**Kick-off: radio-controlled motor glider**

We need a four-channel electric model motor glider. The customer is a brand that sells online to beginners, and to hobbyists who map fields with small cameras. Its returns come from crushed parcels, and from first landings that end the day's flying. It expects to sell 10,000 a year.

Buyers throw it by hand and land it on rough meadows. They own plain four-channel 2.4 GHz transmitters, without mixing.

**Targets**
- Flying mass without payload: 800 g at most.
- Payload: 240 g, in a block of 80 x 30 x 22 mm. Fitting it may move the balance point by 5 mm at most, without ballast.
- Stall speed with payload: 9 m/s at most.
- Wing strength: four times the flying weight, payload included.
- Drive: 220 W from a three-cell, 11.1 V lithium-polymer pack with an XT60 plug. Static thrust: 600 g.
- Ten minutes of mixed climbing and cruising.
- An upright landing, nose first included, must not bring the propeller to the ground.
- No packed piece larger than 1050 x 500 x 280 mm.
- The buyer fits or removes the wings in ten minutes with one hand tool, and can replace a damaged wing without a new fuselage.
- Use at 0 to 40 °C on damp grass, not in rain.

Receiver and servos use the common three-pin plug at 2.54 mm pitch.

**Making it.** Our shop machines metal and plastics, cuts and forms sheet, works wood and composites, moulds solid and foamed plastics, and prints prototypes. Suppliers cast, forge, stamp, extrude, draw wire, sew, coat, and build motors and electronics.

**Design reasoning**

**What the throw and the parcel ask**

At 680 g plus 240 g of payload, the glider weighs 9.0 N. Four times that is 36 N, or 18 N for each wing panel; I design for 20 N. A stall below 9 m/s needs area. With 24.2 dm² and a lift coefficient of 1.1, the stall comes at √(2 x 9.0 / (1.225 x 0.242 x 1.1)) = 7.4 m/s. A span of 1400 mm and a root chord of 202 mm give that area. The tips curl up by about 50 mm, which helps a beginner's glider to roll level.

**Foam, and what it cannot do**

Built-up wood and film would be light enough, but they puncture in parcels and take hours of handwork each. Blown or formed hard shells are too heavy over 24 dm². I choose steam-moulded EPO foam at 45 kg/m³: it dents rather than shatters, and 10,000 a year pays for moulds.

Foam asks for 2° of draft, and for trailing edges of at least 3.2 mm so that our moulds fill. It also crushes under screws. The wing screws, the motor and the control horns therefore bear on it through hard pieces with wide faces.

**Where the propeller survives**

A propeller in the nose meets the ground first. One behind the tail puts 50 g of motor where it spoils the balance. I put a pusher propeller just behind the wing, on a pylon that rises above it, 507 mm from the nose. The tip of its 127 mm disc passes about 17 mm above the boom. A 152 mm propeller would leave only 5 mm.

The high thrust line pushes the nose down. Tilting it by 10° lowers it by 165 x tan 10° = 29 mm at the balance point, which takes away part of that moment.

The motor is a 2212 outrunner of 2200 rpm/V. At 20 A it draws 222 W and gives about 0.08 N·m. At an expected 19,000 rpm that is 159 W on the shaft. A thrust of 5.9 N needs 81 W ideally through this disc, so the propeller must be 51% efficient. Three blades absorb the power in the small disc.

**Holding a motor in foam**

Screws into foam would work loose. The motor sits on a glass-filled nylon socket, and the socket on a 9 mm square plywood stick. The stick's other end carries seven plywood plates, 24 mm square, trapped between the pylon's halves. Thrust presses on about 400 mm² of foam, at 0.015 MPa.

A slit aluminium collet, a coned drive washer and a left-hand spinner nut hold the propeller. Its drag tightens the nut.

**A 1.4 m wing in a 1.05 m parcel**

A one-piece wing does not fit the parcel. Two panels do, on a loose carbon tube 900 mm long, 6 mm outside and 4 mm inside. At its middle, 20 N x 300 mm = 6.0 N·m. With a section modulus of 17 mm³ the stress is 350 MPa, at most half of what pultruded carbon usually bears.

A foam cover closes the tube's channel under each panel. Two foam tongues on each root overlap inside the fuselage. Two long screws pass through them into tee nuts in a plywood plate. The screws have 50 mm shoulders that seat on the nuts, so an eager buyer cannot crush the foam.

**Moving four surfaces**

A V-tail would save a surface but needs mixing, so I keep a plain elevator and rudder. A hinge web of the foam itself would be thinner than our moulds fill. Twelve pinned nylon hinges are glued into moulded slots instead.

Each surface has a 9 g servo of 0.16 N·m with an 11 mm arm. I assume 25 m/s and a hinge moment coefficient of 0.3:

- Ailerons, ±20°: 0.28 N·m available, 0.035 needed.
- Elevator, ±20°: 0.25 available, 0.041 needed.
- Rudder, ±25°: 0.25 available, about 0.012 needed.

A stalled servo pushes its rod with 0.16 / 0.011 = 14.5 N when its arm is centred. At full travel the arm's lever is shorter, the more so where the rod slopes, and the push rises to 18 N on the elevator, 22 N on the ailerons and 20 N on the rudder. The rods are 1.2 mm spring wire, and the two long ones run in PVC sleeves. Behind its sleeve the rudder rod would have 160 mm bare. Pinned at both ends, that length buckles at 7.5 N. A short guide on the tailplane cuts the longest part there to 77 mm, or 85 mm at full stroke. That would bear 27 N if it were straight; its bend takes some of this away.

**Pack, payload and balance**

Ten minutes with a quarter at 20 A and the rest at 4 A uses 1.3 Ah. A 2200 mAh pack gives 1.76 Ah at 80% discharge. It lies mostly ahead of the wing on a plywood tray and can slide 128 mm forward for trimming.

A payload in the nose would need ballast, so its bay is under the spar. Pushed back against its stop, the 80 mm block moves the balance by 240 x 16 / 920 = 4.2 mm. The price is that the pack must come out first.

**Leads and air**

The 30 A controller and the receiver sit on opposite cockpit walls, with every plug within reach of the hatch. Four servos and the throttle would take five channels, and the buyer's transmitter has only four, without mixing. A Y-lead therefore joins the two aileron servos to one channel; they are mounted as mirror images, so the same signal moves the ailerons opposite ways. Its two sockets share one housing above the controller, beside the pack's way through the hatch. Four stalled servos take 2.6 A from the controller's 3 A regulator. The motor leads run down a channel in the pylon to bullet plugs in the cockpit, where two can be swapped to reverse the motor. Aileron leads lie in grooves under the wings and drop through the wing plate. Air enters beside the cockpit and leaves through the belly; a separate duct cools the motor.

**Making and joining the pieces**

The fuselage is split on its middle plane, so both halves leave simple moulds. The canopy and belly guard are formed from PVC sheet. Horns, backplates, socket and propeller are injection moulded, because they repeat exactly and need little finishing. Collet, drive washer, spinner and brass rod clamps are turned for their threads and fits. Plywood inserts are laser cut.

The starboard half lies open while the rudder linkage, motor unit, wing plates and tray go in. The port half closes over them on four pegs and glue. The belly guard, elevator linkage and tail follow. The buyer adds the spar, panels, two screws and aileron plugs, then the propeller and the pack. The canopy and its tray lift off two magnets.

**Check against the brief**

- Plain four-channel transmitter: met, since the Y-lead puts both ailerons on one channel.
- Mass: 680 g by estimate against 800 g, met if the foam keeps to 45 kg/m³. Each mould's charge must be weighed.
- Payload: the block fits its bay, 92 mm long, 38 mm wide and 27 mm high, but a camera there needs a hole cut through tray and belly, which isn't drawn yet. The balance moves by 4.2 mm at worst, of 5 mm allowed, if the empty glider balances at the estimated 342 mm from the nose. A few millimetres further forward would use up the margin, so this is to be tested, and the stop moved forward if it fails.
- Stall: 7.4 m/s calculated; to be tested.
- Four times the weight: the spar has margin. The foam tongues are unproven, and the foam beyond the spar's ends, 450 mm out, works alone; to be tested.
- Drive: 222 W if the propeller draws the expected 20 A. This and the thrust of 600 g are to be tested.
- Ten minutes: to be tested.
- Plugs: met, with an XT60 on the pack and three pins at 2.54 mm pitch on receiver and servos.
- Launch by hand: not shown. Whether the elevator can hold the nose up against full thrust at throwing speed must be worked out.
- Propeller clear of the ground in an upright landing: met, since the nose, belly and boom touch first. The lowest tip is 100 mm above the belly when level, and higher with the nose down. The nose's toughness is to be tested.
- Packed size: met, within 1050 x 500 x 280 mm. The fuselage with its tail is 915 x 432 x 231 mm, the spar is 900 mm long, and each wing panel about 710 mm. Packing that withstands crushing is still to be designed.
- Wings: two screws and one hexagon key. A panel can be replaced alone. The ten minutes are to be tested.
- Damp grass and temperature: to be tested. The electronics are unsealed, so controller and receiver need a protective coating. The drive's 222 - 159 = 63 W of heat, close to foam, must be checked at 40 °C.

Some weak spots stay open. The motor unit is glued in for good, so a failed motor means a new fuselage; the pylon needs a hole to reach the socket's cross screw. The pack has no fuse or switch; unplugging it isolates everything. The brand must still say whether it wants a fuse. The two long rods are marginal if a servo stalls at full travel. The rudder rod then has up to 126 mm bare ahead of its sleeve, and the elevator rod 112 mm behind its own. They bear 24 and 31 N if the sleeves hold the wire's slope, but only 12 and 15 N if they do not, against 20 and 18 N. Each sleeve must therefore reach 40 mm further along that bare part, with a foam saddle to hold its new end. What stays bare then bears about 26 and 37 N even in the worse case. Both rods need a test with the servo stalled.

design.py (build123d, millimetres) builds the pieces and their assembly, and ends with product, the parts list, where each made piece names the folder of its shop programs. Its other words: bodies: what moves as one, the first standing still; joins: how the copies of a body hold; joints: a tree, each at 0 in the pose drawn; loops: pins that close a linkage; cables: drawn only; order: each copy with the way it comes from, and how far; show: about six seconds of the product at work; bends: pressed aside as the other moves; yearly: how many are made in a year; spec: the ratings, loads, sizes and flows of such a product; drives: what moves each axis; tools: tool points with their payload; balances: it walks, flies, swims or balances. Part 1 of 2:

FILE: design.py
"""1400: a four-channel motor glider of moulded EPO foam.

x runs along the span (+x is port), y aft from the nose, z up from the lowest point of the belly.
Foam, formed and wire pieces are drawn in these stations; fittings are drawn round their own origins.
"""
import math
from functools import cache

from build123d import *


PORT, STARBOARD = 1, -1
UP, DOWN, AFT, FORWARD, TO_PORT, TO_STARBOARD = (0, 0, 1), (0, 0, -1), (0, 1, 0), (0, -1, 0), (1, 0, 0), (-1, 0, 0)
FIT = 0.1  # glue line, and play of an insert in its pocket
CUT_FIT = 0.3  # play of a laser-cut piece
DRAFT = 2  # degrees, on the foam
FOAM_DENSITY = 45e-6
BACKING = 5  # of foam round a pocket
SHEET = 0.3  # formed PVC of canopy and guard
KEEL = SHEET + FIT / 2  # the belly lies on its guard

# ---- Lines -----------------------------------------------------------------------------------------
# Fuselage frames: station, half width, keel, shoulder, top, half width of the crown.
HULL = [
    (0, 17, 44, 47, 50, 15),
    (3, 23, 40, 48, 54, 19),
    (12, 29, 35, 51, 59, 23),
    (30, 36, 26, 55, 67, 28),
    (60, 43, 15, 61, 78, 33),
    (100, 47, 6, 69, 89, 37),
    (146, 49, 1, 78, 99, 39),
    (165, 49, KEEL, 81, 112, 37),
    (190, 49, KEEL, 85, 126, 35),
    (220, 48, 1, 88, 137, 33),
    (255, 47, 3, 89, 142, 30),
    (300, 45, 6, 88, 145, 26),
    (350, 41, 10, 85, 148, 24),
    (400, 37, 15, 81, 152, 23),
    (450, 34, 20, 77, 150, 22),
    (470, 33, 22, 74, 132, 19),
    (481, 32, 23, 72, 104, 19),
    (494, 31, 24, 70, 87, 22),
    (520, 30, 27, 68, 83, 24),
    (600, 26, 34, 70, 84, 21),
    (700, 21, 43, 74, 86, 18),
    (775, 17, 50, 78, 89, 16),
    (815, 14, 53, 79, 89, 13),
    (856, 12, 56, 79, 88, 11),
]
CABIN = [  # the room inside the frames, in the same rows
    (32, 16, 38, 50, 56, 13),
    (60, 31, 25, 58, 68, 24),
    (100, 37, 15, 66, 79, 29),
    (150, 39, 10, 74, 90, 30),
    (200, 39, 9, 80, 99, 31),
    (250, 37, 12, 82, 99, 30),
    (290, 35, 14, 76, 92, 27),
    (350, 30, 19, 66, 78, 25),
    (450, 24, 28, 64, 75, 20),
    (520, 21, 35, 64, 76, 17),
    (600, 17, 41, 66, 77, 13),
    (700, 12, 50, 69, 78, 9),
    (740, 10, 54, 70, 78, 8),
]
NACELLE = [(-74, 0), (-69, 8), (-58, 16), (-43, 22), (-24, 25), (-4, 26), (10, 25), (18, 24), (21, 21.5)]  # along the thrust line, radius
NACELLE_BLEND, SKID_BLEND, NOSE_BLEND = 10, 6, 2.5
SKID, SKID_Z = [(766, 0), (778, 5), (798, 9), (822, 11), (854, 10)], 53  # station, radius
DECK_Z, SILL_Z = 86.5, 88  # flats under the tail and the canopy
TAIL_CUT = [(744, 92), (748, DECK_Z), (834, DECK_Z), (852, 74), (852, 66), (832, 36), (870, 36), (870, 92)]
COCKPIT = [(140, 112), (152, SILL_Z), (216, SILL_Z), (264, 156), (140, 156)]

# Foils: station along the span, leading edge, trailing edge, datum (underside or middle), thickness.
ROOT_X, ROOT_Z, DIHEDRAL, TIP_X, TIP_R = 12, 97, 0.46, 510, 400  # the flat underside rises by the dihedral, then curls up from TIP_X
WING = [  # without a datum: that is the underside
    (-ROOT_X, 278, 480, 23),
    (ROOT_X, 278, 480, 23),
    (160, 279, 475, 22),
    (310, 281, 469, 20.5),
    (420, 287, 465, 19),
    (530, 303, 462, 17),
    (570, 315, 464, 15.5),
    (600, 329, 469, 14),
    (645, 363, 484, 11),
    (675, 398, 499, 8),
    (692, 436, 504, 5.5),
    (700, 474, 498, 3.5),
]
TAILPLANE = [(0, 776, 870, 90, 8), (70, 777, 869, 90, 8), (130, 779, 868, 90, 8), (160, 784, 867, 90, 8), (190, 798, 869, 90, 6.5), (207, 819, 871, 90, 5), (214, 842, 871, 90, 4), (216, 857, 868, 90, 3.5)]
FIN = [(84, 746, 915, 0, 17), (91, 757, 915, 0, 12), (99, 775, 915, 0, 9.5), (112, 786, 915, 0, 8.7), (135, 798, 914, 0, 8.4), (162, 815, 913, 0, 7.9), (190, 838, 912, 0, 6.8), (214, 868, 912, 0, 5), (227, 892, 913, 0, 4), (231, 903, 912, 0, 3.5)]
TRAILING_EDGE = 3.2  # the thinnest foam that fills
# Fraction of the chord, then top and underside as fractions of the thickness
FLAT_FOIL = [(0, 0.2, 0.2), (0.012, 0.42, 0.015), (0.05, 0.65, -0.06), (0.12, 0.86, -0.07), (0.21, 0.97, -0.07), (0.32, 1, -0.07), (0.45, 0.93, -0.07), (0.6, 0.73, -0.07),
             (0.75, 0.46, -0.07), (0.88, 0.22, -0.07), (1, 0, -0.07)]  # the wing is cut flat at 0
# The tail's section stays full aft, to leave a wall on each side of the hinges' slots
TAIL_FOIL = [(0, 0, 0), (0.015, 0.17, -0.17), (0.06, 0.32, -0.32), (0.16, 0.45, -0.45), (0.32, 0.5, -0.5), (0.48, 0.48, -0.48), (0.65, 0.42, -0.42), (0.8, 0.3, -0.3), (1, 0, 0)]
FIN_PLANE = Plane((0, 0, 0), x_dir=(0, 1, 0), z_dir=(0, 0, 1))
FIN_TAB = dict(x=(-2.5, 2.5), y=(758, 774), z=(77, DECK_Z + 1))
FIN_SEAT_W, FIN_SEAT_Z = 12, 92.5  # a shallow groove across the tailplane
FIN_ROOT = [(740, 70), (740, DECK_Z), (776, DECK_Z), (776, 90), (832, 90), (834, 96), (876, 107), (920, 111), (920, 70)]  # rises aft to clear the elevator

# ---- Wing joint ------------------------------------------------------------------------------------
TONGUES = [(303, 329, 108), (378, 430, 104)]  # from, to, height at which port (below) meets starboard (above)
WING_SCREWS, WING_SCREW_HOLE = (318, 400), 4.4
SHOULDER_D, SHOULDER_L, WING_THREAD_D, WING_THREAD_L = 4, 50, 3, 7  # the shoulder seats on the nut, so the foam is not crushed
NUT_BARREL_D, NUT_FLANGE, PRONGS, PRONG, PRONG_R = 4.2, (13, 1), 4, (2.4, 1, 2), 5.1  # M3 tee nut
PRONG_SLOT = (2.7, 1.5)
PLY, THIN_PLY = 3, 2
PLATE_Y, PLATE_W, PLATE_Z, PLATE_T = (302, 422), 26, 78, PLY + THIN_PLY  # two layers under the wing slot
CEILING_Z = 70
LEAD_HOLE_Y, LEAD_HOLE = 362, (30, 16)
DISC_D, DISC_Z, HEAD_ROOM_D, TONGUE_WASHER_D = 16, PLATE_Z + PLATE_T + SHOULDER_L - PLY, 8, 12
SPAR_D, SPAR_BORE, SPAR_LENGTH, SPAR_Y, SPAR_Z, SPAR_PLAY = 6, 4, 900, 338, 109, 0.2  # at 30% of the root chord
COVER_W, COVER_END = 15, SPAR_LENGTH / 2 + SPAR_PLAY  # the cover seats on a ledge each side of the spar
SIGHT_X, SIGHT = (335, 435), (2, 8)  # slots through which the spar shows
LEAD_Y, LEAD_Z, LEAD_GROOVE, LEAD_DEPTH = 351, 102.5, 2, 2.5
ARM_BAY, DRIVER_SCOOP = (12, 26), (18, 4)  # outboard of an aileron servo: length and width

# ---- Cabin -----------------------------------------------------------------------------------------
HATCH_Y, HATCH_W, HATCH_PLUG, HATCH_PLAY = (154.5, 214), 64, 3, 0.3
WINDOW_W, WINDOW_END = 44, 241  # in the cockpit's back wall, behind the tray
HATCH = [(140.3, 112), (152.3, SILL_Z), (215.8, SILL_Z), (263.8, 156), (259.9, 156), (214.1, 91.2), (154.3, 91.2), (143.9, 112)]
NOTCH_AT, NOTCH_R = (0, 257, 145), 9  # a fingernail gets under the back of the canopy here
DIMPLE_Y, DIMPLE = 186, (4, 0.8)  # in the middle of the cockpit's floor
GUARD_Z, GUARD_END = 22, 280
MAGNET_D, MAGNET_H, MAGNET_X, MAGNET_Y = 6, 3, 37.5, 198
CATCH, CATCH_T, CATCH_R = (8, 12), 0.61, 1
TRAY_Y, TRAY_W, TRAY_Z, TRAY_TAPER = (72, 398), 48, 23, (52, 5)  # from the nose to behind the spar; its tail narrows
TRAY_WINDOWS, TRAY_WINDOW_W = [(104, 44), (186, 28)], 26  # station and length
LEDGES, LEDGE_W, STOP_H = (120, 190, 270), 8, 14  # ribs under the tray, and a stop behind it
PACK, PACK_Y = (34, 105, 25), 200  # 3S 2200 mAh; here the model balances at 30% of the chord, and the pack slides forward to 72
PAYLOAD_Y = (306, TRAY_Y[1])  # under the spar, where it leaves the balance alone: the payload goes aft through its strap to the stop, and the pack shuts it in
NOSE_STRAP_Y, STRAP_Y, PAYLOAD_STRAP_Y, STRAP_W, STRAP_T = 150, 222, 322, 16, 1
TRAY_PADS = (NOSE_STRAP_Y, STRAP_Y, 280, PAYLOAD_STRAP_Y, 375)
SEAT_X = 34  # flats on the cockpit's walls, where a finger reaches every plug
RECEIVER, RECEIVER_Y, RECEIVER_Z = (12, 22, 35), 166, 30  # upright to starboard, its pins on top
CONTROLLER, CONTROLLER_Y, CONTROLLER_Z = (25, 52, 9), 182, 47  # on edge to port, behind the air inlet
PAD = (20, 30, 1)
PLUG, PLUG_PITCH, PLUG_SEAT, PLUG_PIN = (7.9, 2.5, 14), 2.54, 6, 0.8  # three-pin servo plug
TWIN_WALL, TWIN_BACK = 1, 8  # the Y-lead's socket for the plugs of both ailerons
XT60, XT60_PITCH, AERIAL = (15.6, 16, 8), 7.2, 31  # the aerial is a quarter wave at 2.4 GHz
PEGS, PEG_D, PEG_H = [(15, 47), (276, 135), (482, 86), (800, 72)], 6, 6
INLET, INLET_D, OUTLET_Y, OUTLET_W = (146, 66), 5, (404, 434), 18  # cooling air

# ---- Propeller drive, along the thrust line from the motor's base ---------------------------------------
THRUST_ANGLE = 10
MOTOR = Location((0, 464, 155.5), (THRUST_ANGLE - 90, 0, 0))  # z aft, y down
MOTOR_D, SHAFT_D, SHAFT_END, MOTOR_HOLES = 27.7, 3.175, 38, (19, 16)  # 2212 outrunner: M3 holes 19 and 16 apart
STICK, STICK_S = 3 * PLY, (-45, -3.5)
ANCHOR, ANCHOR_NOTCH, ANCHOR_PLATES, ANCHOR_S = 24, 4, 7, -43.5
FLANGE_D, FLANGE_T, SOCKET_W, SOCKET_L, CROSS_SCREW_S, CROSS_PILOT = 31, 3, 13, 21.5, -14, 2.2
CROSS_SCREW, CROSS_HOLE = Location((0, 0, CROSS_SCREW_S), (0, 90, 0)), 3.1
AIR_R, AIR_W, AIR_ARC = 11, 4.4, (35, 32)  # windows in the flange, over the motor's vents: start and sweep in degrees
SOCKET_ROOM_D, BELL_ROOM_D, CLIP_ROOM_D = 28, 35, 7
DUCT, DUCT_R, DUCT_S, DUCT_LIP = (14, 9), 15.5, (-74, 4), -37  # cooling air, from a square mouth in the nacelle to the room ahead of the flange, and over its rim
CHANNEL, CHANNEL_W = [(463, 145), (476, 145), (452, 60), (439, 60)], 10  # for the motor's leads, down the pylon
COLLET_S, COLLET_D, CONE_L, COLLET_L, COLLET_BORE_L, SLIT, SLIT_L = 28, 7.1, 7.5, 28, 13, 0.5, 12  # the slits pass the shaft's end
COLLET_BORE, COLLET_CHAMFER = SHAFT_D + 0.02, 0.3  # it slips onto the shaft, and only the cone shuts it
STEM_D, STEM_PITCH, STEM_THREAD = 5, 0.8, 10  # M5, left-hand so that the propeller's drag tightens the spinner
DRIVER_S, DRIVER_L, DRIVER_D, DRIVER_FLANGE, HUB_D, HUB_L, HUB_BORE = 31, 8, 9, 2.5, 12, 9, 5.1
DRIVER_CHAMFER, DRIVER_THROAT = 0.3, CONE_L * (COLLET_D - HUB_BORE) / (COLLET_D - STEM_D) - (DRIVER_S - COLLET_S)
SPINNER_L, SPINNER_BAND, SPINNER_TIP, SPINNER_THREAD, SPINNER_DRILL, TOMMY_D, TOMMY_Z = 18, 4, 1.5, 8.5, 10, 2, 13.5
BLADES, PROP_PITCH, BOSS_D, PROP_WASHER_T = 3, 127, 14, 1  # 5 x 5 inch
BLADE = [(4.5, 6, 2.8), (10, 8, 2.5), (18, 11.5, 2.1), (28, 14.5, 1.8), (38, 15, 1.6), (48, 13.5, 1.4), (57, 10, 1.2), (63.4, 5, 1)]  # radius, chord, thickness
ROOT_ANGLE = 45  # the steepest that a blade stands

# ---- Controls --------------------------------------------------------------------------------------
GAP, SLIT_W, BEVEL, HINGE_LAND = 1, 1.5, 28, 1.2
LEAF, KNUCKLE_D, KNUCKLE_W, KNUCKLE_ROOM, HINGE_PIN_D = (12, 11, 0.8), 2.2, 5, 1.5, 0.8
HINGE_SLOT_L = LEAF[1] + 0.5
SERVO, SERVO_OFFSET, SERVO_DOME = (22.5, 12, 22.5), 5.3, 4  # 9 g micro servo
LUGS, LUG_Z, SPLINE_D, SPLINE_H, SERVO_LEAD_Z = 32, (-10.5, -8), 4.8, 3.2, -23
ARM_R, ARM_Z, ARM_W = 11, (2.9, 4.4), 5.5
CLAMP_D, CLAMP_H, CLAMP_ROD_Z, CLAMP_HOLE, JOURNAL_D, JOURNAL_L = 4.5, 6, 2, 1.5, 2.5, 1.7
CLAMP_THREAD, CLAMP_PITCH, CLAMP_TAP, CLAMP_DRILL = 2, 0.4, 4.1, 4.8
CLIP, CLIP_GROOVE_W, COLLAR_L, COLLAR_CHAMFER = (1.9, 4.5, 0.5), 0.55, 1.2, 0.3  # DIN 6799 1.9: groove, outside, thickness
CLAMP_Z = ARM_Z[1] + FIT
ROD_D, ROD_PITCH, ROD_THREAD, ROD_BEND_R, ROD_TAIL, SLEEVE_D, SLEEVE_BORE = 1.2, 0.25, 8, 10, 6, 2.5, 1.7
HORN_BASE, HORN_Y, HORN_HOLES, HORN_T, HORN_TAPER, HORN_TIP_R = (12, 16, 1.5), 15.5, (9, 12, 15), 2.3, 1, 2.6  # the clevis is in the outer hole
HORN_PINS, HORN_PIN_D, HORN_BOSS_D, HORN_PILOT, SANDWICH = (7, 11), 2.2, 4.4, 1.7, 5  # two pins and two screw bosses
HORN_SCREWS = [(k * HORN_PINS[0] / 2, k * HORN_PINS[1] / 2) for k in (1, -1)]
PLAY = 0.2  # of a pin in a moulded hole
CLEVIS_W, CLEVIS_H, CLEVIS_SLOT, FORK_L, CLEVIS_L, CLEVIS_GRIP, PIN_D = 4.8, 4.4, 2.3, 9, 17, 6, 1.5
CLEVIS_BORE = CLEVIS_L - CLEVIS_GRIP - 1  # where its threaded hole ends


def place(origin, x_dir, z_dir):
    return Location(Plane(origin, x_dir=x_dir, z_dir=z_dir))


def spot(location, x=0, y=0, z=0):
    """Where a point of a placed piece lies in the aircraft."""
    return (location * Pos(x, y, z)).position


class Control:
    """A control surface and its four-bar linkage.

    hinge: the middle of the hinge line, x along it, y aft, z away from the horn; leaves: where its hinges stand along x;
    horn_x, seat: where the horn stands, and how far under the hinge; servo: the top of its case, z along its shaft;
    arm: the arm's angle on the servo; knees: where the rod bends; sleeve: the stations that its sleeve spans.
    """

    def __init__(self, hinge, length, leaves, throw, horn_x, seat, servo, arm, knees=(), sleeve=None):
        self.hinge, self.length, self.throw, self.servo, self.sleeve = hinge, length, throw, servo, sleeve
        self.axis = Plane(hinge).x_dir
        self.leaves = [hinge * Pos(x, 0, 0) for x in leaves]
        self.horn = hinge * Location((horn_x, HORN_Y, -seat), (0, 180, 0))
        self.backplate = self.horn * Location((0, 0, -SANDWICH), (0, 180, 0))
        self.arm = servo * Rot(0, 0, arm)
        self.ratio = (seat + HORN_HOLES[-1]) / ARM_R
        self.crank, self.eye = spot(self.arm, ARM_R, 0, CLAMP_Z + CLAMP_ROD_Z), spot(self.horn, 0, -HORN_Y, HORN_HOLES[-1])
        corners = [self.crank, *map(Vector, knees), self.eye]
        self.way, last = (corners[1] - corners[0]).normalized(), (corners[-1] - corners[-2]).normalized()
        shaft = Plane(servo).z_dir
        self.clamp = place(spot(self.arm, ARM_R, 0, CLAMP_Z), self.way - shaft * self.way.dot(shaft), shaft)
        self.clevis = place(self.eye, self.axis, self.axis.cross(last))
        self.rod = [self.crank - self.way * ROD_TAIL, *corners[1:-1], self.eye - last * (CLEVIS_L - CLEVIS_GRIP)]

    def on_rod(self, y):
        """The point of the rod's long straight at station y."""
        return self.crank + self.way * ((y - self.crank.Y) / self.way.Y)


AILERON_X, AILERON_L, AILERON_HORN_X, AILERON_SERVO = 420, 220, 388, (362, 106.3)
AILERONS = {
    side: Control(Pos(side * AILERON_X, 428, 104.8), AILERON_L, (-90 * side, -12 * side, 85 * side), 20, side * (AILERON_HORN_X - AILERON_X), 4.4,
                  place((side * (AILERON_HORN_X - CLAMP_Z - CLAMP_ROD_Z), *AILERON_SERVO), (0, 1, 0), (side, 0, 0)), -90 * side)
    for side in (PORT, STARBOARD)
}
ELEVATOR_HORN_X, RUDDER_Z, RUDDER_HORN_Z = 18.5, 147, 120
TAIL_SEAT = SANDWICH / 2
RUDDER_ROD_X = -TAIL_SEAT - HORN_HOLES[-1]
ELEVATOR = Control(Pos(0, 836, TAILPLANE[0][3]), 310, (-135, -38, 38, 135), 20, ELEVATOR_HORN_X, TAIL_SEAT, place((27.5, 350, 64), (0, 1, 0), (1, 0, 0)), -90,
                   knees=[(ELEVATOR_HORN_X, 806, 72)], sleeve=(405, 730))
RUDDER = Control(place((0, 878, RUDDER_Z), (0, 0, -1), (1, 0, 0)), 80, (-28, 12), 25, RUDDER_Z - RUDDER_HORN_Z, TAIL_SEAT, Location((-33, 206, 54), (0, 0, 90)), -90,
                 knees=[(RUDDER_ROD_X, 734, 83), (RUDDER_ROD_X, 854, RUDDER_HORN_Z)], sleeve=(325, 724))
GUIDE_Y, GUIDE_L, GUIDE_SADDLE_W = 788, 16, 7  # a short sleeve on the tailplane halves the rudder rod's free length
GUIDE_WAY = (RUDDER.rod[2] - RUDDER.rod[1]).normalized()
GUIDE = place(RUDDER.rod[1] + GUIDE_WAY * ((GUIDE_Y - RUDDER.rod[1].Y) / GUIDE_WAY.Y), TO_PORT, GUIDE_WAY)  # z along the rod, y down
CONTROLS = {"port aileron": AILERONS[PORT], "starboard aileron": AILERONS[STARBOARD], "elevator": ELEVATOR, "rudder": RUDDER}
SADDLES, SLEEVE_EXIT = [(330, 345), (425, 435)], 555  # where the rudder's sleeve is held, and where it leaves the boom
GROOVE_END = {PORT: 790, STARBOARD: 750}  # where the rods' grooves run out
ARM_POCKET = [(-12, 0), (-16, -5), (-16, -15), (12, -15), (36, -12), (36, -6), (12, 0)]  # in the port side, from the elevator servo's shaft
ARM_FLOOR = -2


# ---- Shaping helpers -------------------------------------------------------------------------------
ON_FLOOR = (Align.CENTER, Align.CENTER, Align.MIN)
HANGING = (Align.CENTER, Align.CENTER, Align.MAX)


def block(x, y, z, at=Location(), mode=Mode.ADD):
    """A box feature between two values on each axis."""
    with Locations(at * Pos(min(x), min(y), min(z))):
        Box(*(max(v) - min(v) for v in (x, y, z)), align=Align.MIN, mode=mode)


def barrel(d, z, at=Location(), mode=Mode.ADD):
    """A round feature between two heights."""
    with Locations(at * Pos(0, 0, min(z))):
        Cylinder(d / 2, max(z) - min(z), align=ON_FLOOR, mode=mode)


def about(middle, size):
    return middle - size / 2, middle + size / 2


def eased(span, play=FIT):
    return span[0] - play, span[1] + play


def handed(shape, side):
    return shape if side == PORT else shape.mirror(Plane.YZ)


def prism(corners, x, at=Location(), grow=0):
    """A side-view outline drawn out between two values of x."""
    with BuildPart() as bar:
        with BuildSketch(Plane(at * Plane.YZ.offset(x[0]).location)):
            Polygon(*corners, align=None)
            if grow:
                offset(amount=grow, kind=Kind.INTERSECTION)
        extrude(amount=x[1] - x[0], dir=Plane(at).x_dir)
    return bar.part


def groove(start, end, width, reach):
    """A round-bottomed groove along a line, open by reach along x."""
    way = (end - start).normalized()
    with BuildPart() as cutter:
        with BuildSketch(Plane(start, x_dir=Vector(1, 0, 0) - way * way.X, z_dir=way)):
            with Locations((reach / 2, 0)):
                SlotCenterToCenter(abs(reach), width)
        extrude(amount=(end - start).length)
    return cutter.part


def wall_boss(face, y, z):
    """A drafted block on a fuselage wall, from its face at that x outward."""
    with BuildPart() as boss:
        with BuildSketch(Plane.YZ.offset(face)):
            with Locations((sum(y) / 2, sum(z) / 2)):
                Rectangle(y[1] - y[0], z[1] - z[0])
        extrude(amount=math.copysign(55 - abs(face), face), taper=-DRAFT)
    return boss.part


def faired(rows, count):
    """Rows at even steps, on curves that pass through the given ones and never overshoot them."""
    pairs = list(zip(rows, rows[1:]))
    steps = [math.hypot(b[0] - a[0], max(abs(v - u) for u, v in zip(a[1:], b[1:]))) for a, b in pairs]
    rates = [[(v - u) / h for u, v in zip(a, b)] for (a, b), h in zip(pairs, steps)]
    slopes = [rates[0], *([2 * p * q / (p + q) if p * q > 0 else 0 for p, q in zip(a, b)] for a, b in zip(rates, rates[1:])), rates[-1]]
    out = []
    for i in range(count):
        s, k = i * sum(steps) / (count - 1), 0
        while k < len(steps) - 1 and s > steps[k]:
            s, k = s - steps[k], k + 1
        t, h = s / steps[k], steps[k]
        out.append([(1 + 2 * t) * (1 - t) ** 2 * a + t * (1 - t) ** 2 * h * p + t * t * (3 - 2 * t) * b + t * t * (t - 1) * h * q
                    for a, b, p, q in zip(rows[k], rows[k + 1], slopes[k], slopes[k + 1])])
    return out


def closed(curve):
    return Face(Wire([curve, Edge.make_line(curve @ 1, curve @ 0)]))


def frame(row, grow=0.0, seam=0.0):
    """The port half of a fuselage frame, grown all round; keel and top keep their draft at the seam."""
    y, w, keel, shoulder, top, crown = row
    w, keel, top, crown, lean = w + grow, keel - grow, top + grow, crown + grow, math.tan(math.radians(DRAFT))
    low, high = shoulder - keel, top - shoulder
    poles = [(seam, keel), (0.45 * w, keel + 0.45 * w * lean), (0.92 * w, keel + 0.21 * low), (1.02 * w, keel + 0.65 * low), (0.98 * w, shoulder),
             (crown + 0.25 * (w - crown), shoulder + 0.4 * high), (0.95 * crown, shoulder + 0.85 * high), (0.5 * crown, top - 0.5 * crown * lean), (seam, top)]
    return closed(Edge.make_bspline([(x, y, z) for x, z in poles], [0, 0, 0, *range(7), 6, 6, 6], 3))


def foil(row, shape, plane, grow=0.0):
    """A wing or tail section at its station: one spline round the nose, and a blunt trailing edge."""
    station, lead, trail, datum, thickness = row
    lead, chord = lead - grow, trail - lead + 2 * grow
    above = 1 if shape is FLAT_FOIL else 0.5
    top, under = [], []
    for u, high, low in shape:
        blunt, swell = TRAILING_EDGE * max(0, (u - 0.32) / 0.68) ** 1.5, grow * min(1, 60 * u)
        top.append((lead + u * chord, datum + high * thickness + above * blunt + swell))
        under.append((lead + u * chord, datum + low * thickness - (1 - above) * blunt - swell))
    run = [u + 0.25 * math.sqrt(u) for u, _, _ in shape]
    return closed(Edge.make_spline([plane.offset(station).from_local_coords(p) for p in top[:0:-1] + under], parameters=[-r for r in run[:0:-1]] + run))


def spindle(profile):
    """Half the outline of a round body that starts in a point, from (along, radius) pairs."""
    with BuildSketch(Plane.XZ) as outline:
        with BuildLine():
            flank = Spline([(r, s) for s, r in profile])
            Polyline(flank @ 1, (0, profile[-1][0]), flank @ 0)
        make_face()
    return outline.sketch


def turned(profile):
    """A closed (radius, height) outline on the plane XZ."""
    with BuildSketch(Plane.XZ) as outline:
        Polygon(*profile, align=None)
    return outline.sketch


def moulding(blank, pockets):
    """A foam piece: its outer form less what the mould's core leaves in it."""
    with BuildPart() as piece:
        add(blank)
        add(pockets, mode=Mode.SUBTRACT)
    return piece.part


# ---- Skins -----------------------------------------------------------------------------------------
@cache
def hull(grow=0.0):
    """The port half of pod, spine and boom."""
    with BuildPart() as body:
        loft([frame(row, grow) for row in faired(HULL, 64)])
    return body.part


def underside(x):
    """The height of the wing's flat underside."""
    lean = math.radians(DIHEDRAL)
    line = ROOT_Z + (min(max(x, ROOT_X), TIP_X) - ROOT_X) * math.tan(lean)
    return line + TIP_R * math.cos(lean) - math.sqrt(TIP_R ** 2 - (max(x - TIP_X, 0) + TIP_R * math.sin(lean)) ** 2)


def over_underside(lift=0.0):
    """All that lies above the wing's underside."""
    end = WING[-1][0] + 10
    with BuildPart() as room:
        with BuildSketch(Plane.XZ):
            with BuildLine():
                Polyline((end, underside(end) + lift), (end, 200), (-30, 200), *((x, underside(x) + lift) for x in (-30, ROOT_X, TIP_X)))
                ThreePointArc(*((x, underside(x) + lift) for x in (TIP_X, (TIP_X + end) / 2, end)))
            make_face()
        extrude(amount=600, dir=(0, 1, 0))
    return room.part


def wing_rows():
    return [(x, lead, trail, underside(x), thickness) for x, lead, trail, thickness in faired(WING, 36)]


def root_foil(x, grow):
    _, lead, trail, thickness = WING[1]
    return foil((x, lead, trail, ROOT_Z, thickness), FLAT_FOIL, Plane.YZ, grow)


@cache
def wing_loft():
    with BuildPart() as skin:
        loft([foil(row, FLAT_FOIL, Plane.YZ) for row in wing_rows()])
    return skin.part


@cache
def wing_skin():
    with BuildPart() as skin:
        add(wing_loft())
        add(over_underside(), mode=Mode.INTERSECT)
    return skin.part


@cache
def tailplane_skin():
    rows = [(-x, *rest) for x, *rest in TAILPLANE[:0:-1]] + TAILPLANE
    with BuildPart() as skin:
        loft([foil(row, TAIL_FOIL, Plane.YZ) for row in faired(rows, 41)])
    return skin.part


def tailplane_seat():
    """The tailplane's middle section, drawn out across boom and fin."""
    with BuildPart() as seat:
        extrude(foil((-30, *TAILPLANE[0][1:]), TAIL_FOIL, Plane.YZ), 60, dir=(1, 0, 0))
    return seat.part


@cache
def fin_skin():
    with BuildPart() as skin:
        loft([foil(row, TAIL_FOIL, FIN_PLANE) for row in faired(FIN, 24)])
        add(prism(FIN_ROOT, (-20, 20)), mode=Mode.SUBTRACT)
        with BuildPart(mode=Mode.SUBTRACT):
            add(tailplane_seat())
            block((-20, 20), (700, 900), (70, FIN_SEAT_Z), mode=Mode.INTERSECT)
    return skin.part


@cache
def half_skin():
    """The port half of the fuselage, with what both halves have on their outside."""
    with BuildPart() as skin:
        add(hull())
        fillet(skin.faces().sort_by(Axis.Y)[0].edges().sort_by(SortBy.LENGTH)[-1], NOSE_BLEND)
        for profile, axis in ((NACELLE, MOTOR), (SKID, Location((0, 0, SKID_Z), (-90, 0, 0)))):
            revolve(axis * Rot(0, 0, -90) * spindle(profile), Axis(axis), 180)
        # The nacelle blends into the pylon, and the skid into the boom
        for above, radius in ((True, NACELLE_BLEND), (False, SKID_BLEND)):
            creases = skin.edges().filter_by(lambda edge: edge.center().X > 1 and (edge.center().Z > ROOT_Z) == above)
            fillet(creases.sort_by(SortBy.LENGTH)[-1], radius)
        for outline in (TAIL_CUT, COCKPIT):
            add(prism(outline, (-60, 60)), mode=Mode.SUBTRACT)
        add(tailplane_seat(), mode=Mode.SUBTRACT)
        # Socket of the wing root, and the slot in which the tongues meet
        with BuildPart(mode=Mode.SUBTRACT):
            loft([root_foil(ROOT_X, FIT), root_foil(ROOT_X + 32, FIT + 0.5)], ruled=True)
            add(over_underside(-2 * FIT), mode=Mode.INTERSECT)
        with BuildPart(mode=Mode.SUBTRACT):
            extrude(root_foil(-1, FIT / 2), ROOT_X + 2, dir=(1, 0, 0))
            block((-2, 20), eased((TONGUES[0][0], TONGUES[1][1]), 0.5), (ROOT_Z - FIT / 2, 130), mode=Mode.INTERSECT)
    return skin.part


# ---- Fuselage --------------------------------------------------------------------------------------
def servo_room(at, reach):
    """Features that take a servo's case and lugs, open by reach along its shaft."""
    bottom, wide = -SERVO_DOME - SERVO[2], eased(about(0, SERVO[1]))
    block(eased(about(SERVO_OFFSET, SERVO[0])), wide, (bottom, reach), at, Mode.SUBTRACT)
    block(eased(about(SERVO_OFFSET, LUGS)), wide, (LUG_Z[0], reach), at, Mode.SUBTRACT)


@cache
def half_blank(side):
    with BuildPart() as half:
        add(handed(half_skin(), side))
        if side == PORT:
            # The elevator servo lies in the side, and its sleeve in a groove along the boom
            servo_room(ELEVATOR.servo, 30)
            add(prism(ARM_POCKET, (ARM_FLOOR, 30), Pos(ELEVATOR.servo.position)), mode=Mode.SUBTRACT)
            add(groove(ELEVATOR.on_rod(ELEVATOR.crank.Y + 20), ELEVATOR.on_rod(GROOVE_END[side]), SLEEVE_D + FIT, 20), mode=Mode.SUBTRACT)
        else:
            add(groove(RUDDER.on_rod(SLEEVE_EXIT - 6), RUDDER.on_rod(GROOVE_END[side]), SLEEVE_D + FIT, -20), mode=Mode.SUBTRACT)
            with Locations(Plane.YZ), Locations(*PEGS):
                Cone(PEG_D / 2, PEG_D / 2 - 1, PEG_H, align=ON_FLOOR)
    return half.part


def tray_outline(grow=0.0):
    """Seen from above."""
    (front, back), (length, narrowing), half = eased(TRAY_Y, grow), TRAY_TAPER, TRAY_W / 2 + grow
    side = [(half, front), (half, back - length), (half - narrowing, back)]
    with BuildSketch() as outline:
        Polygon(*side, *((-x, y) for x, y in side[::-1]), align=None)
    return outline.sketch


@cache
def shared_rooms():
    """What the cores of both halves leave open, drawn for port."""
    across = lambda width: (-2, width / 2)
    with BuildPart() as rooms:
        loft([frame(row, seam=-2) for row in faired(CABIN, 30)])
        block((-5, 60), eased(PLATE_Y, 8), (CEILING_Z, 120), mode=Mode.SUBTRACT)
        # Cockpit opening, nail notch, magnet
        block(across(HATCH_W), HATCH_Y, (60, 105))
        block(across(WINDOW_W), (HATCH_Y[0], WINDOW_END), (70, 123))
        with BuildSketch(Plane.XY.offset(SILL_Z - MAGNET_H)):
            with Locations((MAGNET_X / 2 + 2, MAGNET_Y)):
                SlotCenterToCenter(MAGNET_X - 4, MAGNET_D + FIT)
        extrude(amount=MAGNET_H + 2)
        with Locations(Location(NOTCH_AT, (0, 90, 0))):
            Sphere(NOTCH_R)
        # The tray's bed, with room for the payload's strap; cooling air
        extrude(Pos(0, 0, TRAY_Z) * tray_outline(FIT), STOP_H + 3)
        block(across(PACK[0] + 2 * PLY), eased(about(PAYLOAD_STRAP_Y, STRAP_W), 2), (TRAY_Z - PLY, TRAY_Z))
        barrel(INLET_D, (0, 60), Plane.YZ.location * Pos(*INLET))
        block(across(OUTLET_W), OUTLET_Y, (5, 40))
        # Wing plate, the way of the ailerons' leads, and the wing screws with their nuts and discs
        block(across(PLATE_W + 2 * FIT), eased(PLATE_Y), (PLATE_Z, PLATE_Z + PLATE_T))
        with BuildSketch(Plane.XY.offset(CEILING_Z - 2)):
            with Locations((0, LEAD_HOLE_Y)):
                SlotOverall(*LEAD_HOLE, rotation=90)
        extrude(amount=ROOT_Z - CEILING_Z + 4)
        for y in WING_SCREWS:
            barrel(WING_SCREW_HOLE, (CEILING_Z - 2, DISC_Z + 1), Pos(0, y))
            barrel(NUT_FLANGE[0] + 2 * FIT, (PLATE_Z - NUT_FLANGE[1] - FIT, PLATE_Z + 1), Pos(0, y))
            barrel(DISC_D + 2 * FIT, (DISC_Z, DISC_Z + PLY), Pos(0, y))
            barrel(HEAD_ROOM_D, (DISC_Z + 1, 170), Pos(0, y))
        # Motor bay: anchor, socket, flange and bell; the cooling duct above, the channel of the leads below
        anchor_end = ANCHOR_S + ANCHOR_PLATES * PLY
        block(across(ANCHOR + FIT), about(0, ANCHOR + FIT), (ANCHOR_S, anchor_end), MOTOR)
        block(across(STICK + 1), about(0, STICK + 1), (STICK_S[0] - 0.5, anchor_end), MOTOR)
        barrel(SOCKET_ROOM_D, (anchor_end, -FLANGE_T), MOTOR)
        barrel(FLANGE_D + 2 * FIT, (-FLANGE_T - FIT, 0), MOTOR)
        barrel(BELL_ROOM_D, (0, 30), MOTOR)
        with BuildSketch(Plane(MOTOR * Pos(0, -DUCT_R, DUCT_S[0]))):
            RectangleRounded(*DUCT, 3)
        extrude(amount=DUCT_S[1] - DUCT_S[0])
        block(across(DUCT[0] - 2), (-2 * DUCT_R, -DUCT_R), (DUCT_S[0], DUCT_LIP), MOTOR)
        add(prism(CHANNEL, across(CHANNEL_W)))
        block(across(2 * FIN_TAB["x"][1] + FIT), eased(FIN_TAB["y"]), (FIN_TAB["z"][0] - 0.5, 95))
        block((-60, -2), (0, 900), (0, 200), mode=Mode.SUBTRACT)
        # Ledges under the tray, and the stop behind it
        for y in LEDGES:
            block((-5, 60), about(y, LEDGE_W), (0, TRAY_Z), mode=Mode.SUBTRACT)
        block((-5, 60), (TRAY_Y[1] + FIT, OUTLET_Y[0]), (0, TRAY_Z + STOP_H), mode=Mode.SUBTRACT)
    return rooms.part


@cache
def half_pockets(side):
    # A flat on the cockpit's wall takes the speed controller to port, and the receiver to starboard
    seat_y, seat_z = ((about(CONTROLLER_Y, CONTROLLER[1]), about(CONTROLLER_Z, CONTROLLER[0])) if side == PORT else
                      (about(RECEIVER_Y, RECEIVER[1]), (RECEIVER_Z, RECEIVER_Z + RECEIVER[2])))
    with BuildPart() as rooms:
        add(handed(shared_rooms(), side))
        block((0, side * SEAT_X), eased(seat_y, 1), eased(seat_z, 1))
        add(wall_boss(side * SEAT_X, seat_y, seat_z), mode=Mode.SUBTRACT)
        if side == PORT:
            # Bosses behind the elevator servo and its arm
            _, y, z = ELEVATOR.servo.position
            add(wall_boss(spot(ELEVATOR.servo, z=LUG_Z[0] - BACKING).X, eased(about(y + SERVO_OFFSET, LUGS), BACKING), (z - SERVO[1] / 2 - BACKING, CEILING_Z + 1)), mode=Mode.SUBTRACT)
            add(prism(ARM_POCKET, (ARM_FLOOR - BACKING, 30), Pos(ELEVATOR.servo.position), grow=BACKING), mode=Mode.SUBTRACT)
            with Locations(Plane.YZ.offset(-1)), Locations(*PEGS):
                Cone(PEG_D / 2 + 0.25, PEG_D / 2 - 1, PEG_H + 1.5, align=ON_FLOOR)
        else:
            # The rudder servo stands in a block in the cockpit, with a notch for its lead; its sleeve lies in saddles
            x, y, z = RUDDER.servo.position
            foot, case, back = z - SERVO_DOME - SERVO[2], about(y + SERVO_OFFSET, SERVO[0]), x - SERVO[1] / 2 - FIT
            add(wall_boss(x + SERVO[1] / 2, eased(case, BACKING), (foot - BACKING, z + LUG_Z[0])), mode=Mode.SUBTRACT)
            block((back, 0), eased(case), (foot, z + 2))
            block((back, 0), eased(about(y + SERVO_OFFSET, LUGS)), (z + LUG_Z[0], z + 2 * ARM_Z[1]))
            block((x - 3, 0), (case[0] - 3 * BACKING, case[0]), (foot, z + SERVO_LEAD_Z + BACKING))
            for span in SADDLES:
                x, _, z = RUDDER.on_rod(sum(span) / 2)
                add(wall_boss(x + 4, span, about(z, SLEEVE_D + 2 * BACKING)), mode=Mode.SUBTRACT)
            add(groove(RUDDER.on_rod(RUDDER.crank.Y + 30), RUDDER.on_rod(SLEEVE_EXIT + 6), SLEEVE_D + FIT, 24))
    return rooms.part


def make_port_half():
    return moulding(half_blank(PORT), half_pockets(PORT))


def make_starboard_half():
    return moulding(half_blank(STARBOARD), half_pockets(STARBOARD))


def make_cockpit_tray():
    """The white floor, dash and back wall that show through the canopy."""
    with BuildPart() as tray:
        add(hull(-SHEET - FIT / 2))
        add(prism(HATCH, (-60, 60)), mode=Mode.INTERSECT)
        # A rim locates it in the opening, and bosses back the catch plates
        block((0, HATCH_W / 2 - HATCH_PLAY), eased(HATCH_Y, -HATCH_PLAY), (SILL_Z - HATCH_PLUG, SILL_Z))
        block((0, HATCH_W / 2 - HATCH_PLAY - BACKING), eased(HATCH_Y, -HATCH_PLAY - BACKING), (SILL_Z - HATCH_PLUG, SILL_Z), mode=Mode.SUBTRACT)
        block((MAGNET_X - 8, MAGNET_X + 5), eased(about(MAGNET_Y, CATCH[1]), 2), (SILL_Z, HATCH[5][1] + CATCH_T))
        block(eased(about(MAGNET_X, CATCH[0])), eased(about(MAGNET_Y, CATCH[1])), (SILL_Z, SILL_Z + CATCH_T), mode=Mode.SUBTRACT)
        mirror(about=Plane.YZ)
        barrel(DIMPLE[0], about(HATCH[5][1], 2 * DIMPLE[1]), Pos(0, DIMPLE_Y), Mode.SUBTRACT)
    return tray.part


def make_canopy():
    with BuildPart() as canopy:
        add(hull())
        add(prism([*HATCH[:4], (HATCH[0][0], HATCH[3][1])], (-60, 60)), mode=Mode.INTERSECT)
        add(hull(-SHEET), mode=Mode.SUBTRACT)
        mirror(about=Plane.YZ)
    return canopy.part


def make_belly_guard():
    with BuildPart() as guard:
        add(hull(KEEL))
        block((-60, 60), (-10, GUARD_END), (-10, GUARD_Z), mode=Mode.INTERSECT)
        add(hull(KEEL - SHEET), mode=Mode.SUBTRACT)
        mirror(about=Plane.YZ)
    return guard.part


def make_catch_plate():
    with BuildPart() as plate:
        with BuildSketch():
            RectangleRounded(*CATCH, CATCH_R)
        extrude(amount=CATCH_T)
    return plate.part


# ---- Wings and tail ----------------------------------------------------------------------------------
def hinge_slots(control, way):
    """Features that take the hinges' leaves, forward (-1) or aft (1) of their pins, and clear the knuckles."""
    wide = eased(about(0, LEAF[0]))
    for at in control.leaves:
        block(wide, (0, way * HINGE_SLOT_L), eased(about(0, LEAF[2])), at, Mode.SUBTRACT)
        block(wide, (0, way * KNUCKLE_ROOM), (-10, 10), at, Mode.SUBTRACT)


def hinge_cuts(control):
    """Features that free a surface from its wing or fin."""
    block(about(0, control.length + 2 * SLIT_W), (-GAP / 2, 80), (-30, 30), control.hinge, Mode.SUBTRACT)
    hinge_slots(control, -1)


def backplate_recess(control):
    with BuildPart() as recess:
        block(eased(about(0, HORN_BASE[0])), eased(about(0, HORN_BASE[1])), (0, 8), control.backplate)
    return recess.part


def surface_blank(skin, control):
    """A control surface, bevelled above and below its hinge so that it can swing."""
    upper = [(GAP / 2, HINGE_LAND), (GAP / 2 + 20 * math.tan(math.radians(BEVEL)), HINGE_LAND + 20), (80, HINGE_LAND + 20)]
    nose = [*((y, -z) for y, z in upper), *upper[::-1]]
    with BuildPart() as surface:
        add(skin)
        add(prism(nose, about(0, control.length), control.hinge), mode=Mode.INTERSECT)
        hinge_slots(control, 1)
        add(backplate_recess(control), mode=Mode.SUBTRACT)
    return surface.part


def horn_pockets(control):
    """The horn's seat, room for its blade, and its four holes."""
    with BuildPart() as pockets:
        block(eased(about(0, HORN_BASE[0])), eased(about(0, HORN_BASE[1])), (0, 5), control.horn)
        block(eased(about(0, HORN_T)), (-HORN_Y, 0), (0, 5), control.horn)
        with Locations(control.horn), GridLocations(*HORN_PINS, 2, 2):
            Cylinder(HORN_PIN_D / 2, SANDWICH, align=HANGING)
        with Locations(control.horn), Locations(*HORN_SCREWS):
            Cylinder((HORN_BOSS_D + FIT) / 2, SANDWICH, align=HANGING)
    return pockets.part


def surface_skin(name):
    return {"port aileron": wing_skin, "starboard aileron": lambda: handed(wing_skin(), STARBOARD), "elevator": tailplane_skin, "rudder": fin_skin}[name]()


def control_surface(name):
    return moulding(surface_blank(surface_skin(name), CONTROLS[name]), horn_pockets(CONTROLS[name]))


def tongue_z(side, split):
    """The underside of a root tongue."""
    return ROOT_Z if side == PORT else split


@cache
def wing_blank(side):
    with BuildPart() as wing:
        add(wing_skin())
        # Inboard of the root only the two tongues stay: the lower halves to port, the upper to starboard
        with BuildPart(mode=Mode.SUBTRACT):
            block((-20, ROOT_X), (260, 500), (80, 140))
            for front, back, split in TONGUES:
                block((0.5 - ROOT_X, ROOT_X), (front, back), (80, split) if side == PORT else (split, 140), mode=Mode.SUBTRACT)
        hinge_cuts(AILERONS[PORT])
    return handed(wing.part, side)


def spar_channel(play):
    """The drafted channel under the spar's axis, which the cover fills."""
    depth = SPAR_Z - ROOT_Z + 6
    top, mouth = (COVER_W + play) / 2, (COVER_W + play) / 2 + depth * math.tan(math.radians(DRAFT))
    with BuildPart() as channel:
        add(prism([(-top, 0), (-mouth, -depth), (mouth, -depth), (top, 0)], (ROOT_X - 5 * play, COVER_END + play), Pos(0, SPAR_Y, SPAR_Z)))
    return channel.part


def spar_room(mode=Mode.ADD):
    barrel(SPAR_D + SPAR_PLAY, (ROOT_X - 0.5, COVER_END), Plane.YZ.location * Pos(SPAR_Y, SPAR_Z), mode)


@cache
def wing_pockets(side):
    servo, under = AILERONS[PORT].servo, ROOT_Z - 6
    x, y, z = servo.position
    top, foot = z + SERVO[1] / 2, x - SERVO_DOME - SERVO[2]
    with BuildPart() as pockets:
        add(spar_channel(FIT))
        spar_room()
        # Servo: case, lugs, the bay of its arm, and a scoop for the screwdriver
        block((foot - FIT, x), eased(about(y + SERVO_OFFSET, SERVO[0])), (under, top))
        block(eased((x + LUG_Z[0], x + LUG_Z[1])), eased(about(y + SERVO_OFFSET, LUGS)), (under, top))
        block((x - SERVO_DOME, x + ARM_BAY[0]), about(y + 1, ARM_BAY[1]), (under, top))
        with BuildSketch(Plane.XZ.offset(-y)):
            Polygon((x + ARM_BAY[0], under), (x + ARM_BAY[0] + 2 * DRIVER_SCOOP[0], under), (x + ARM_BAY[0], z + 3), align=None)
        extrude(amount=DRIVER_SCOOP[1] / 2, both=True)
        # Its lead is pressed into a groove along the underside
        block((ROOT_X - 0.5, foot), about(LEAD_Y, LEAD_GROOVE), (under, LEAD_Z + LEAD_DEPTH))
        block((foot - 4, foot + 7), (LEAD_Y - LEAD_GROOVE / 2, y), (under, z + LEAD_DEPTH))
        for screw, (_, _, split) in zip(WING_SCREWS, TONGUES):
            barrel(TONGUE_WASHER_D + FIT, (under, tongue_z(side, split) + THIN_PLY), Pos(0, screw))
            barrel(WING_SCREW_HOLE, (under, 125), Pos(0, screw))
    return handed(pockets.part, side)


def make_port_wing():
    return moulding(wing_blank(PORT), wing_pockets(PORT))


def make_starboard_wing():
    return moulding(wing_blank(STARBOARD), wing_pockets(STARBOARD))


def make_port_aileron():
    return control_surface("port aileron")


def make_starboard_aileron():
    return control_surface("starboard aileron")


def make_elevator():
    return control_surface("elevator")


def make_rudder():
    return control_surface("rudder")


def make_spar_cover():
    """Seats on the channel's ledges, cradles the spar and lies flush with the underside; turned round, it serves the starboard wing."""
    with BuildPart() as cover:
        add(spar_channel(0))
        add(over_underside(), mode=Mode.INTERSECT)
        spar_room(Mode.SUBTRACT)
        for x in SIGHT_X:
            block(about(x, SIGHT[0]), about(SPAR_Y, SIGHT[1]), (ROOT_Z, SPAR_Z), mode=Mode.SUBTRACT)
    return cover.part


def make_tailplane():
    front, back = spot(GUIDE), spot(GUIDE, z=GUIDE_L)
    datum = TAILPLANE[0][3]
    with BuildPart() as tailplane:
        add(tailplane_skin())
        hinge_cuts(ELEVATOR)
        block(about(0, FIN_SEAT_W), (700, 900), (FIN_SEAT_Z, 100), mode=Mode.SUBTRACT)
        # Saddle of the rudder rod's guide
        add(prism([(front.Y - 5, datum), (back.Y + 5, datum), (back.Y, back.Z), (front.Y, front.Z)], about(front.X, GUIDE_SADDLE_W)))
        barrel(SLEEVE_D + FIT, (-5, GUIDE_L + 5), GUIDE, Mode.SUBTRACT)
    return tailplane.part


def make_fin():
    with BuildPart() as fin:
        add(fin_skin())
        hinge_cuts(RUDDER)
        block(**FIN_TAB)
    return fin.part


def tube(d, bore, length):
    with BuildPart() as piece:
        with BuildSketch():
            Circle(d / 2)
            Circle(bore / 2, mode=Mode.SUBTRACT)
        extrude(amount=length)
    return piece.part


def make_spar():
    with BuildPart() as spar:
        add(tube(SPAR_D, SPAR_BORE, SPAR_LENGTH))
        chamfer(spar.edges().filter_by(GeomType.CIRCLE).group_by(SortBy.RADIUS)[-1], 0.5)
    return spar.part


# ---- Plywood ---------------------------------------------------------------------------------------
def plate_layer(thickness, prong_slots):
    with BuildPart() as layer:
        with BuildSketch():
            with Locations((0, sum(PLATE_Y) / 2 - LEAD_HOLE_Y)):
                RectangleRounded(PLATE_W, PLATE_Y[1] - PLATE_Y[0], 1)
            SlotOverall(*LEAD_HOLE, rotation=90, mode=Mode.SUBTRACT)
            with Locations(*[(0, y - LEAD_HOLE_Y) for y in WING_SCREWS]):
                Circle(WING_SCREW_HOLE / 2, mode=Mode.SUBTRACT)
                if prong_slots:
                    with PolarLocations(PRONG_R, PRONGS, 45):
                        Rectangle(*PRONG_SLOT, mode=Mode.SUBTRACT)
        extrude(amount=thickness)
    return layer.part


def make_wing_plate():
    return plate_layer(PLY, prong_slots=False)


def make_nut_plate():
    return plate_layer(THIN_PLY, prong_slots=True)


def make_screw_disc():
    return tube(DISC_D, WING_SCREW_HOLE, PLY)


def make_tongue_washer():
    return tube(TONGUE_WASHER_D, WING_SCREW_HOLE, THIN_PLY)


def make_battery_tray():
    """The cabin's floor for pack and payload, with three pairs of strap slots; drawn in the aircraft's stations."""
    with BuildPart() as tray:
        with BuildSketch() as outline:
            add(tray_outline())
            fillet(outline.vertices().filter_by(lambda corner: not TRAY_Y[0] + 1 < corner.Y < TRAY_Y[1] - 1), 3)
            with Locations(*[(0, y) for y in (NOSE_STRAP_Y, STRAP_Y, PAYLOAD_STRAP_Y)]), GridLocations(PACK[0] + PLY, 0, 2, 1):
                RectangleRounded(PLY, STRAP_W + 2, 0.5, mode=Mode.SUBTRACT)
            for y, length in TRAY_WINDOWS:
                with Locations((0, y)):
                    RectangleRounded(TRAY_WINDOW_W, length, 6, mode=Mode.SUBTRACT)
        extrude(amount=THIN_PLY)
    return tray.part


def make_stick_layer():
    """One of three; its origin is at the cross screw."""
    with BuildPart() as layer:
        with BuildSketch():
            with Locations((sum(STICK_S) / 2 - CROSS_SCREW_S, 0)):
                Rectangle(STICK_S[1] - STICK_S[0], STICK)
            Circle(CROSS_PILOT / 2, mode=Mode.SUBTRACT)
        extrude(amount=PLY)
    return layer.part


def make_anchor_plate():
    with BuildPart() as plate:
        with BuildSketch():
            Rectangle(ANCHOR, ANCHOR)
            with GridLocations(ANCHOR, ANCHOR, 2, 2):
                Rectangle(2 * ANCHOR_NOTCH, 2 * ANCHOR_NOTCH, mode=Mode.SUBTRACT)
            Rectangle(STICK + CUT_FIT, STICK + CUT_FIT, mode=Mode.SUBTRACT)
        extrude(amount=PLY)
    return plate.part

# ---- Propeller drive -----------------------------------------------------------------------------------
def make_motor_socket():
    """Its origin is on the face that takes the motor."""
    with BuildPart() as socket:
        Cylinder(FLANGE_D / 2, FLANGE_T, align=HANGING)
        with BuildSketch(Plane.XY.offset(-SOCKET_L)):
            RectangleRounded(SOCKET_W - 0.2, SOCKET_W - 0.2, 1.5)
        extrude(amount=SOCKET_L - FLANGE_T, taper=-0.6)
        with BuildSketch(Plane.XY.offset(-FLANGE_T)):
            Rectangle(STICK + CUT_FIT, STICK + CUT_FIT)
        extrude(amount=FLANGE_T - SOCKET_L, taper=-0.6, mode=Mode.SUBTRACT)
        barrel(CLIP_ROOM_D, (-FLANGE_T, 0), mode=Mode.SUBTRACT)
        with GridLocations(MOTOR_HOLES[0], 0, 2, 1):
            Cylinder(3.2 / 2, FLANGE_T, align=HANGING, mode=Mode.SUBTRACT)
        with BuildSketch():
            SlotArc(Edge.make_circle(AIR_R, start_angle=AIR_ARC[0], end_angle=sum(AIR_ARC)), AIR_W)
            mirror(about=Plane.YZ)
            mirror(about=Plane.XZ)
        extrude(amount=FLANGE_T, dir=DOWN, mode=Mode.SUBTRACT)
        barrel(CROSS_HOLE, (0, SOCKET_W), CROSS_SCREW, Mode.SUBTRACT)
    return socket.part


def cone_d(z):
    """The diameter of the collet's cone, z from its mouth."""
    return COLLET_D - (COLLET_D - STEM_D) * z / CONE_L


def drill_point(d):
    return d / 2 / math.tan(math.radians(59))


def make_collet():
    """Grips the motor's 1/8 inch shaft; left-hand M5 at its other end."""
    with BuildPart() as collet:
        revolve(turned([(COLLET_BORE / 2, COLLET_CHAMFER), (COLLET_BORE / 2 + COLLET_CHAMFER, 0), (COLLET_D / 2, 0), (STEM_D / 2, CONE_L), (STEM_D / 2, COLLET_L - 0.5),
                        (STEM_D / 2 - 0.5, COLLET_L), (0, COLLET_L), (0, COLLET_BORE_L + drill_point(COLLET_BORE)), (COLLET_BORE / 2, COLLET_BORE_L)]), Axis.Z)
        with PolarLocations(0, 2, angular_range=180):
            Box(2 * COLLET_D, SLIT, SLIT_L, align=ON_FLOOR, mode=Mode.SUBTRACT)
    return collet.part


def make_drive_washer():
    """The spinner draws the collet into this cone, which shuts it on the shaft."""
    mouth, shoulder = cone_d(DRIVER_S - COLLET_S), DRIVER_L - DRIVER_FLANGE
    with BuildPart() as washer:
        revolve(turned([(mouth / 2, 0), (DRIVER_D / 2 - DRIVER_CHAMFER, 0), (DRIVER_D / 2, DRIVER_CHAMFER), (DRIVER_D / 2, shoulder), (HUB_D / 2, shoulder),
                        (HUB_D / 2, DRIVER_L), (HUB_BORE / 2, DRIVER_L), (HUB_BORE / 2, DRIVER_THROAT)]), Axis.Z)
    return washer.part


SPINNER_R = ((SPINNER_L - SPINNER_BAND) ** 2 + (HUB_D / 2 - SPINNER_TIP / 2) ** 2) / (HUB_D - SPINNER_TIP)  # its ogive


def make_spinner():
    """A left-hand M5 nut, tightened by a tommy bar."""
    tap_d = STEM_D - STEM_PITCH
    with BuildPart() as spinner:
        with BuildSketch(Plane.XZ):
            with BuildLine():
                Polyline((SPINNER_TIP / 2, SPINNER_L), (0, SPINNER_L), (0, SPINNER_DRILL + drill_point(tap_d)), (tap_d / 2, SPINNER_DRILL), (tap_d / 2, SPINNER_THREAD),
                         (STEM_D / 2, SPINNER_THREAD), (STEM_D / 2, 0), (HUB_D / 2, 0), (HUB_D / 2, SPINNER_BAND))
                RadiusArc((HUB_D / 2, SPINNER_BAND), (SPINNER_TIP / 2, SPINNER_L), -SPINNER_R)
            make_face()
        revolve(axis=Axis.Z)
        barrel(TOMMY_D, about(0, HUB_D), Location((0, 0, TOMMY_Z), (0, 90, 0)), Mode.SUBTRACT)
    return spinner.part


def blade_plane(radius):
    """The plane of a blade's section: its x runs aft along the chord, its y to the flat face."""
    angle = min(math.atan(PROP_PITCH / (2 * math.pi * radius)), math.radians(ROOT_ANGLE))
    return Plane((radius, 0, HUB_L / 2), x_dir=(0, math.cos(angle), math.sin(angle)), z_dir=(1, 0, 0))


def blade_section(radius, chord, thickness):
    outline = [(0.5, 0.1), (0.15, 0.3), (-0.25, 0.32), (-0.46, 0.2), (-0.5, -0.05), (-0.42, -0.42), (-0.18, -0.68), (0.17, -0.56), (0.5, 0.1 - 0.5 / thickness)]
    return closed(Edge.make_spline([blade_plane(radius).from_local_coords((u * chord, v * thickness)) for u, v in outline], parameters=[0, 3, 6, 8, 9, 10, 12, 15, 18]))


def make_propeller():
    with BuildPart() as blade:
        loft([blade_section(*row) for row in BLADE])
    with BuildPart() as propeller:
        Cone(BOSS_D / 2, BOSS_D / 2 - 0.1, HUB_L, align=ON_FLOOR)
        with PolarLocations(0, BLADES):
            add(blade.part)
        Cone(HUB_BORE / 2 + 0.1, HUB_BORE / 2, HUB_L, align=ON_FLOOR, mode=Mode.SUBTRACT)
    return propeller.part


# ---- Linkages --------------------------------------------------------------------------------------
HORN_CHIN = (-HORN_Y - HORN_TIP_R - 0.2, HORN_HOLES[0] - 1.5)  # where the blade's front edge turns back to its foot


def make_horn():
    """Its origin is on the face that bears on the foam; the blade leans forward to put its holes on the hinge line.

    Two pins locate the backplate, and two screws draw it onto bosses that pass through the foam.
    """
    tip = (-HORN_Y, HORN_HOLES[-1])
    with BuildPart() as horn:
        with BuildSketch(Plane.YZ):
            with Locations(tip):
                Circle(HORN_TIP_R)
            Polygon((-HORN_BASE[1] / 2, 0), (HORN_BASE[1] / 2 - 1, HORN_BASE[2]), Vector(tip) + Vector(HORN_TIP_R, 0).rotate(Axis.Z, 55), (-HORN_Y - HORN_TIP_R, tip[1]), HORN_CHIN, align=None)
            with Locations(*[(-HORN_Y, z) for z in HORN_HOLES]):
                Circle((PIN_D + PLAY) / 2, mode=Mode.SUBTRACT)
        extrude(amount=HORN_T, both=True)
        with BuildSketch():
            Rectangle(HORN_T, 50)
        extrude(amount=20, taper=HORN_TAPER, mode=Mode.INTERSECT)
        with BuildSketch():
            RectangleRounded(*HORN_BASE[:2], 1)
        extrude(amount=HORN_BASE[2])
        for x, y in HORN_SCREWS:
            barrel(HORN_PIN_D, (-SANDWICH - HORN_BASE[2], 0), Pos(-x, y))
            with Locations((x, y)):
                Cone(HORN_BOSS_D / 2 - 0.05, HORN_BOSS_D / 2, SANDWICH, align=HANGING)
            barrel(HORN_PILOT, (-SANDWICH, HORN_BASE[2]), Pos(x, y), Mode.SUBTRACT)
        chamfer(horn.edges().group_by(Axis.Z)[0], 0.3)
    return horn.part


def make_backplate():
    with BuildPart() as plate:
        with BuildSketch():
            RectangleRounded(*HORN_BASE[:2], 1)
            with GridLocations(*HORN_PINS, 2, 2):
                Circle((HORN_PIN_D + PLAY) / 2, mode=Mode.SUBTRACT)
        extrude(amount=HORN_BASE[2])
    return plate.part


def make_rod_clamp():
    """Swivels in the servo arm, where an E-clip keeps it without binding; its M2 screw pinches the rod, which runs along x."""
    neck, collar, end = -JOURNAL_L, -JOURNAL_L - CLIP_GROOVE_W, -JOURNAL_L - CLIP_GROOVE_W - COLLAR_L
    journal, tap_d, floor = JOURNAL_D / 2, CLAMP_THREAD - CLAMP_PITCH, CLAMP_H - CLAMP_DRILL
    with BuildPart() as clamp:
        revolve(turned([(0, end), (journal - COLLAR_CHAMFER, end), (journal, end + COLLAR_CHAMFER), (journal, collar), (CLIP[0] / 2, collar), (CLIP[0] / 2, neck),
                        (journal, neck), (journal, 0), (CLAMP_D / 2, 0), (CLAMP_D / 2, CLAMP_H), (CLAMP_THREAD / 2, CLAMP_H), (CLAMP_THREAD / 2, CLAMP_H - CLAMP_TAP),
                        (tap_d / 2, CLAMP_H - CLAMP_TAP), (tap_d / 2, floor), (0, floor - drill_point(tap_d))]), Axis.Z)
        barrel(CLAMP_HOLE, about(0, 2 * CLAMP_D), Location((0, 0, CLAMP_ROD_Z), (0, 90, 0)), Mode.SUBTRACT)
    return clamp.part


def pushrod(control):
    """A wire through the corners of a linkage; its origin is its front end."""
    corners = [p - control.rod[0] for p in control.rod]
    with BuildPart() as rod:
        with BuildLine():
            FilletPolyline(*corners, radius=ROD_BEND_R)
        with BuildSketch(Plane(corners[0], z_dir=control.way)):
            Circle(ROD_D / 2)
        sweep()
    return rod.part


def make_aileron_rod():
    with BuildPart() as rod:
        barrel(ROD_D, (0, (AILERONS[PORT].rod[-1] - AILERONS[PORT].rod[0]).length))
    return rod.part


def make_elevator_rod():
    return pushrod(ELEVATOR)


def make_rudder_rod():
    return pushrod(RUDDER)


def sleeve_length(control):
    return control.sleeve[1] - control.sleeve[0]


def make_elevator_sleeve():
    return tube(SLEEVE_D, SLEEVE_BORE, sleeve_length(ELEVATOR))
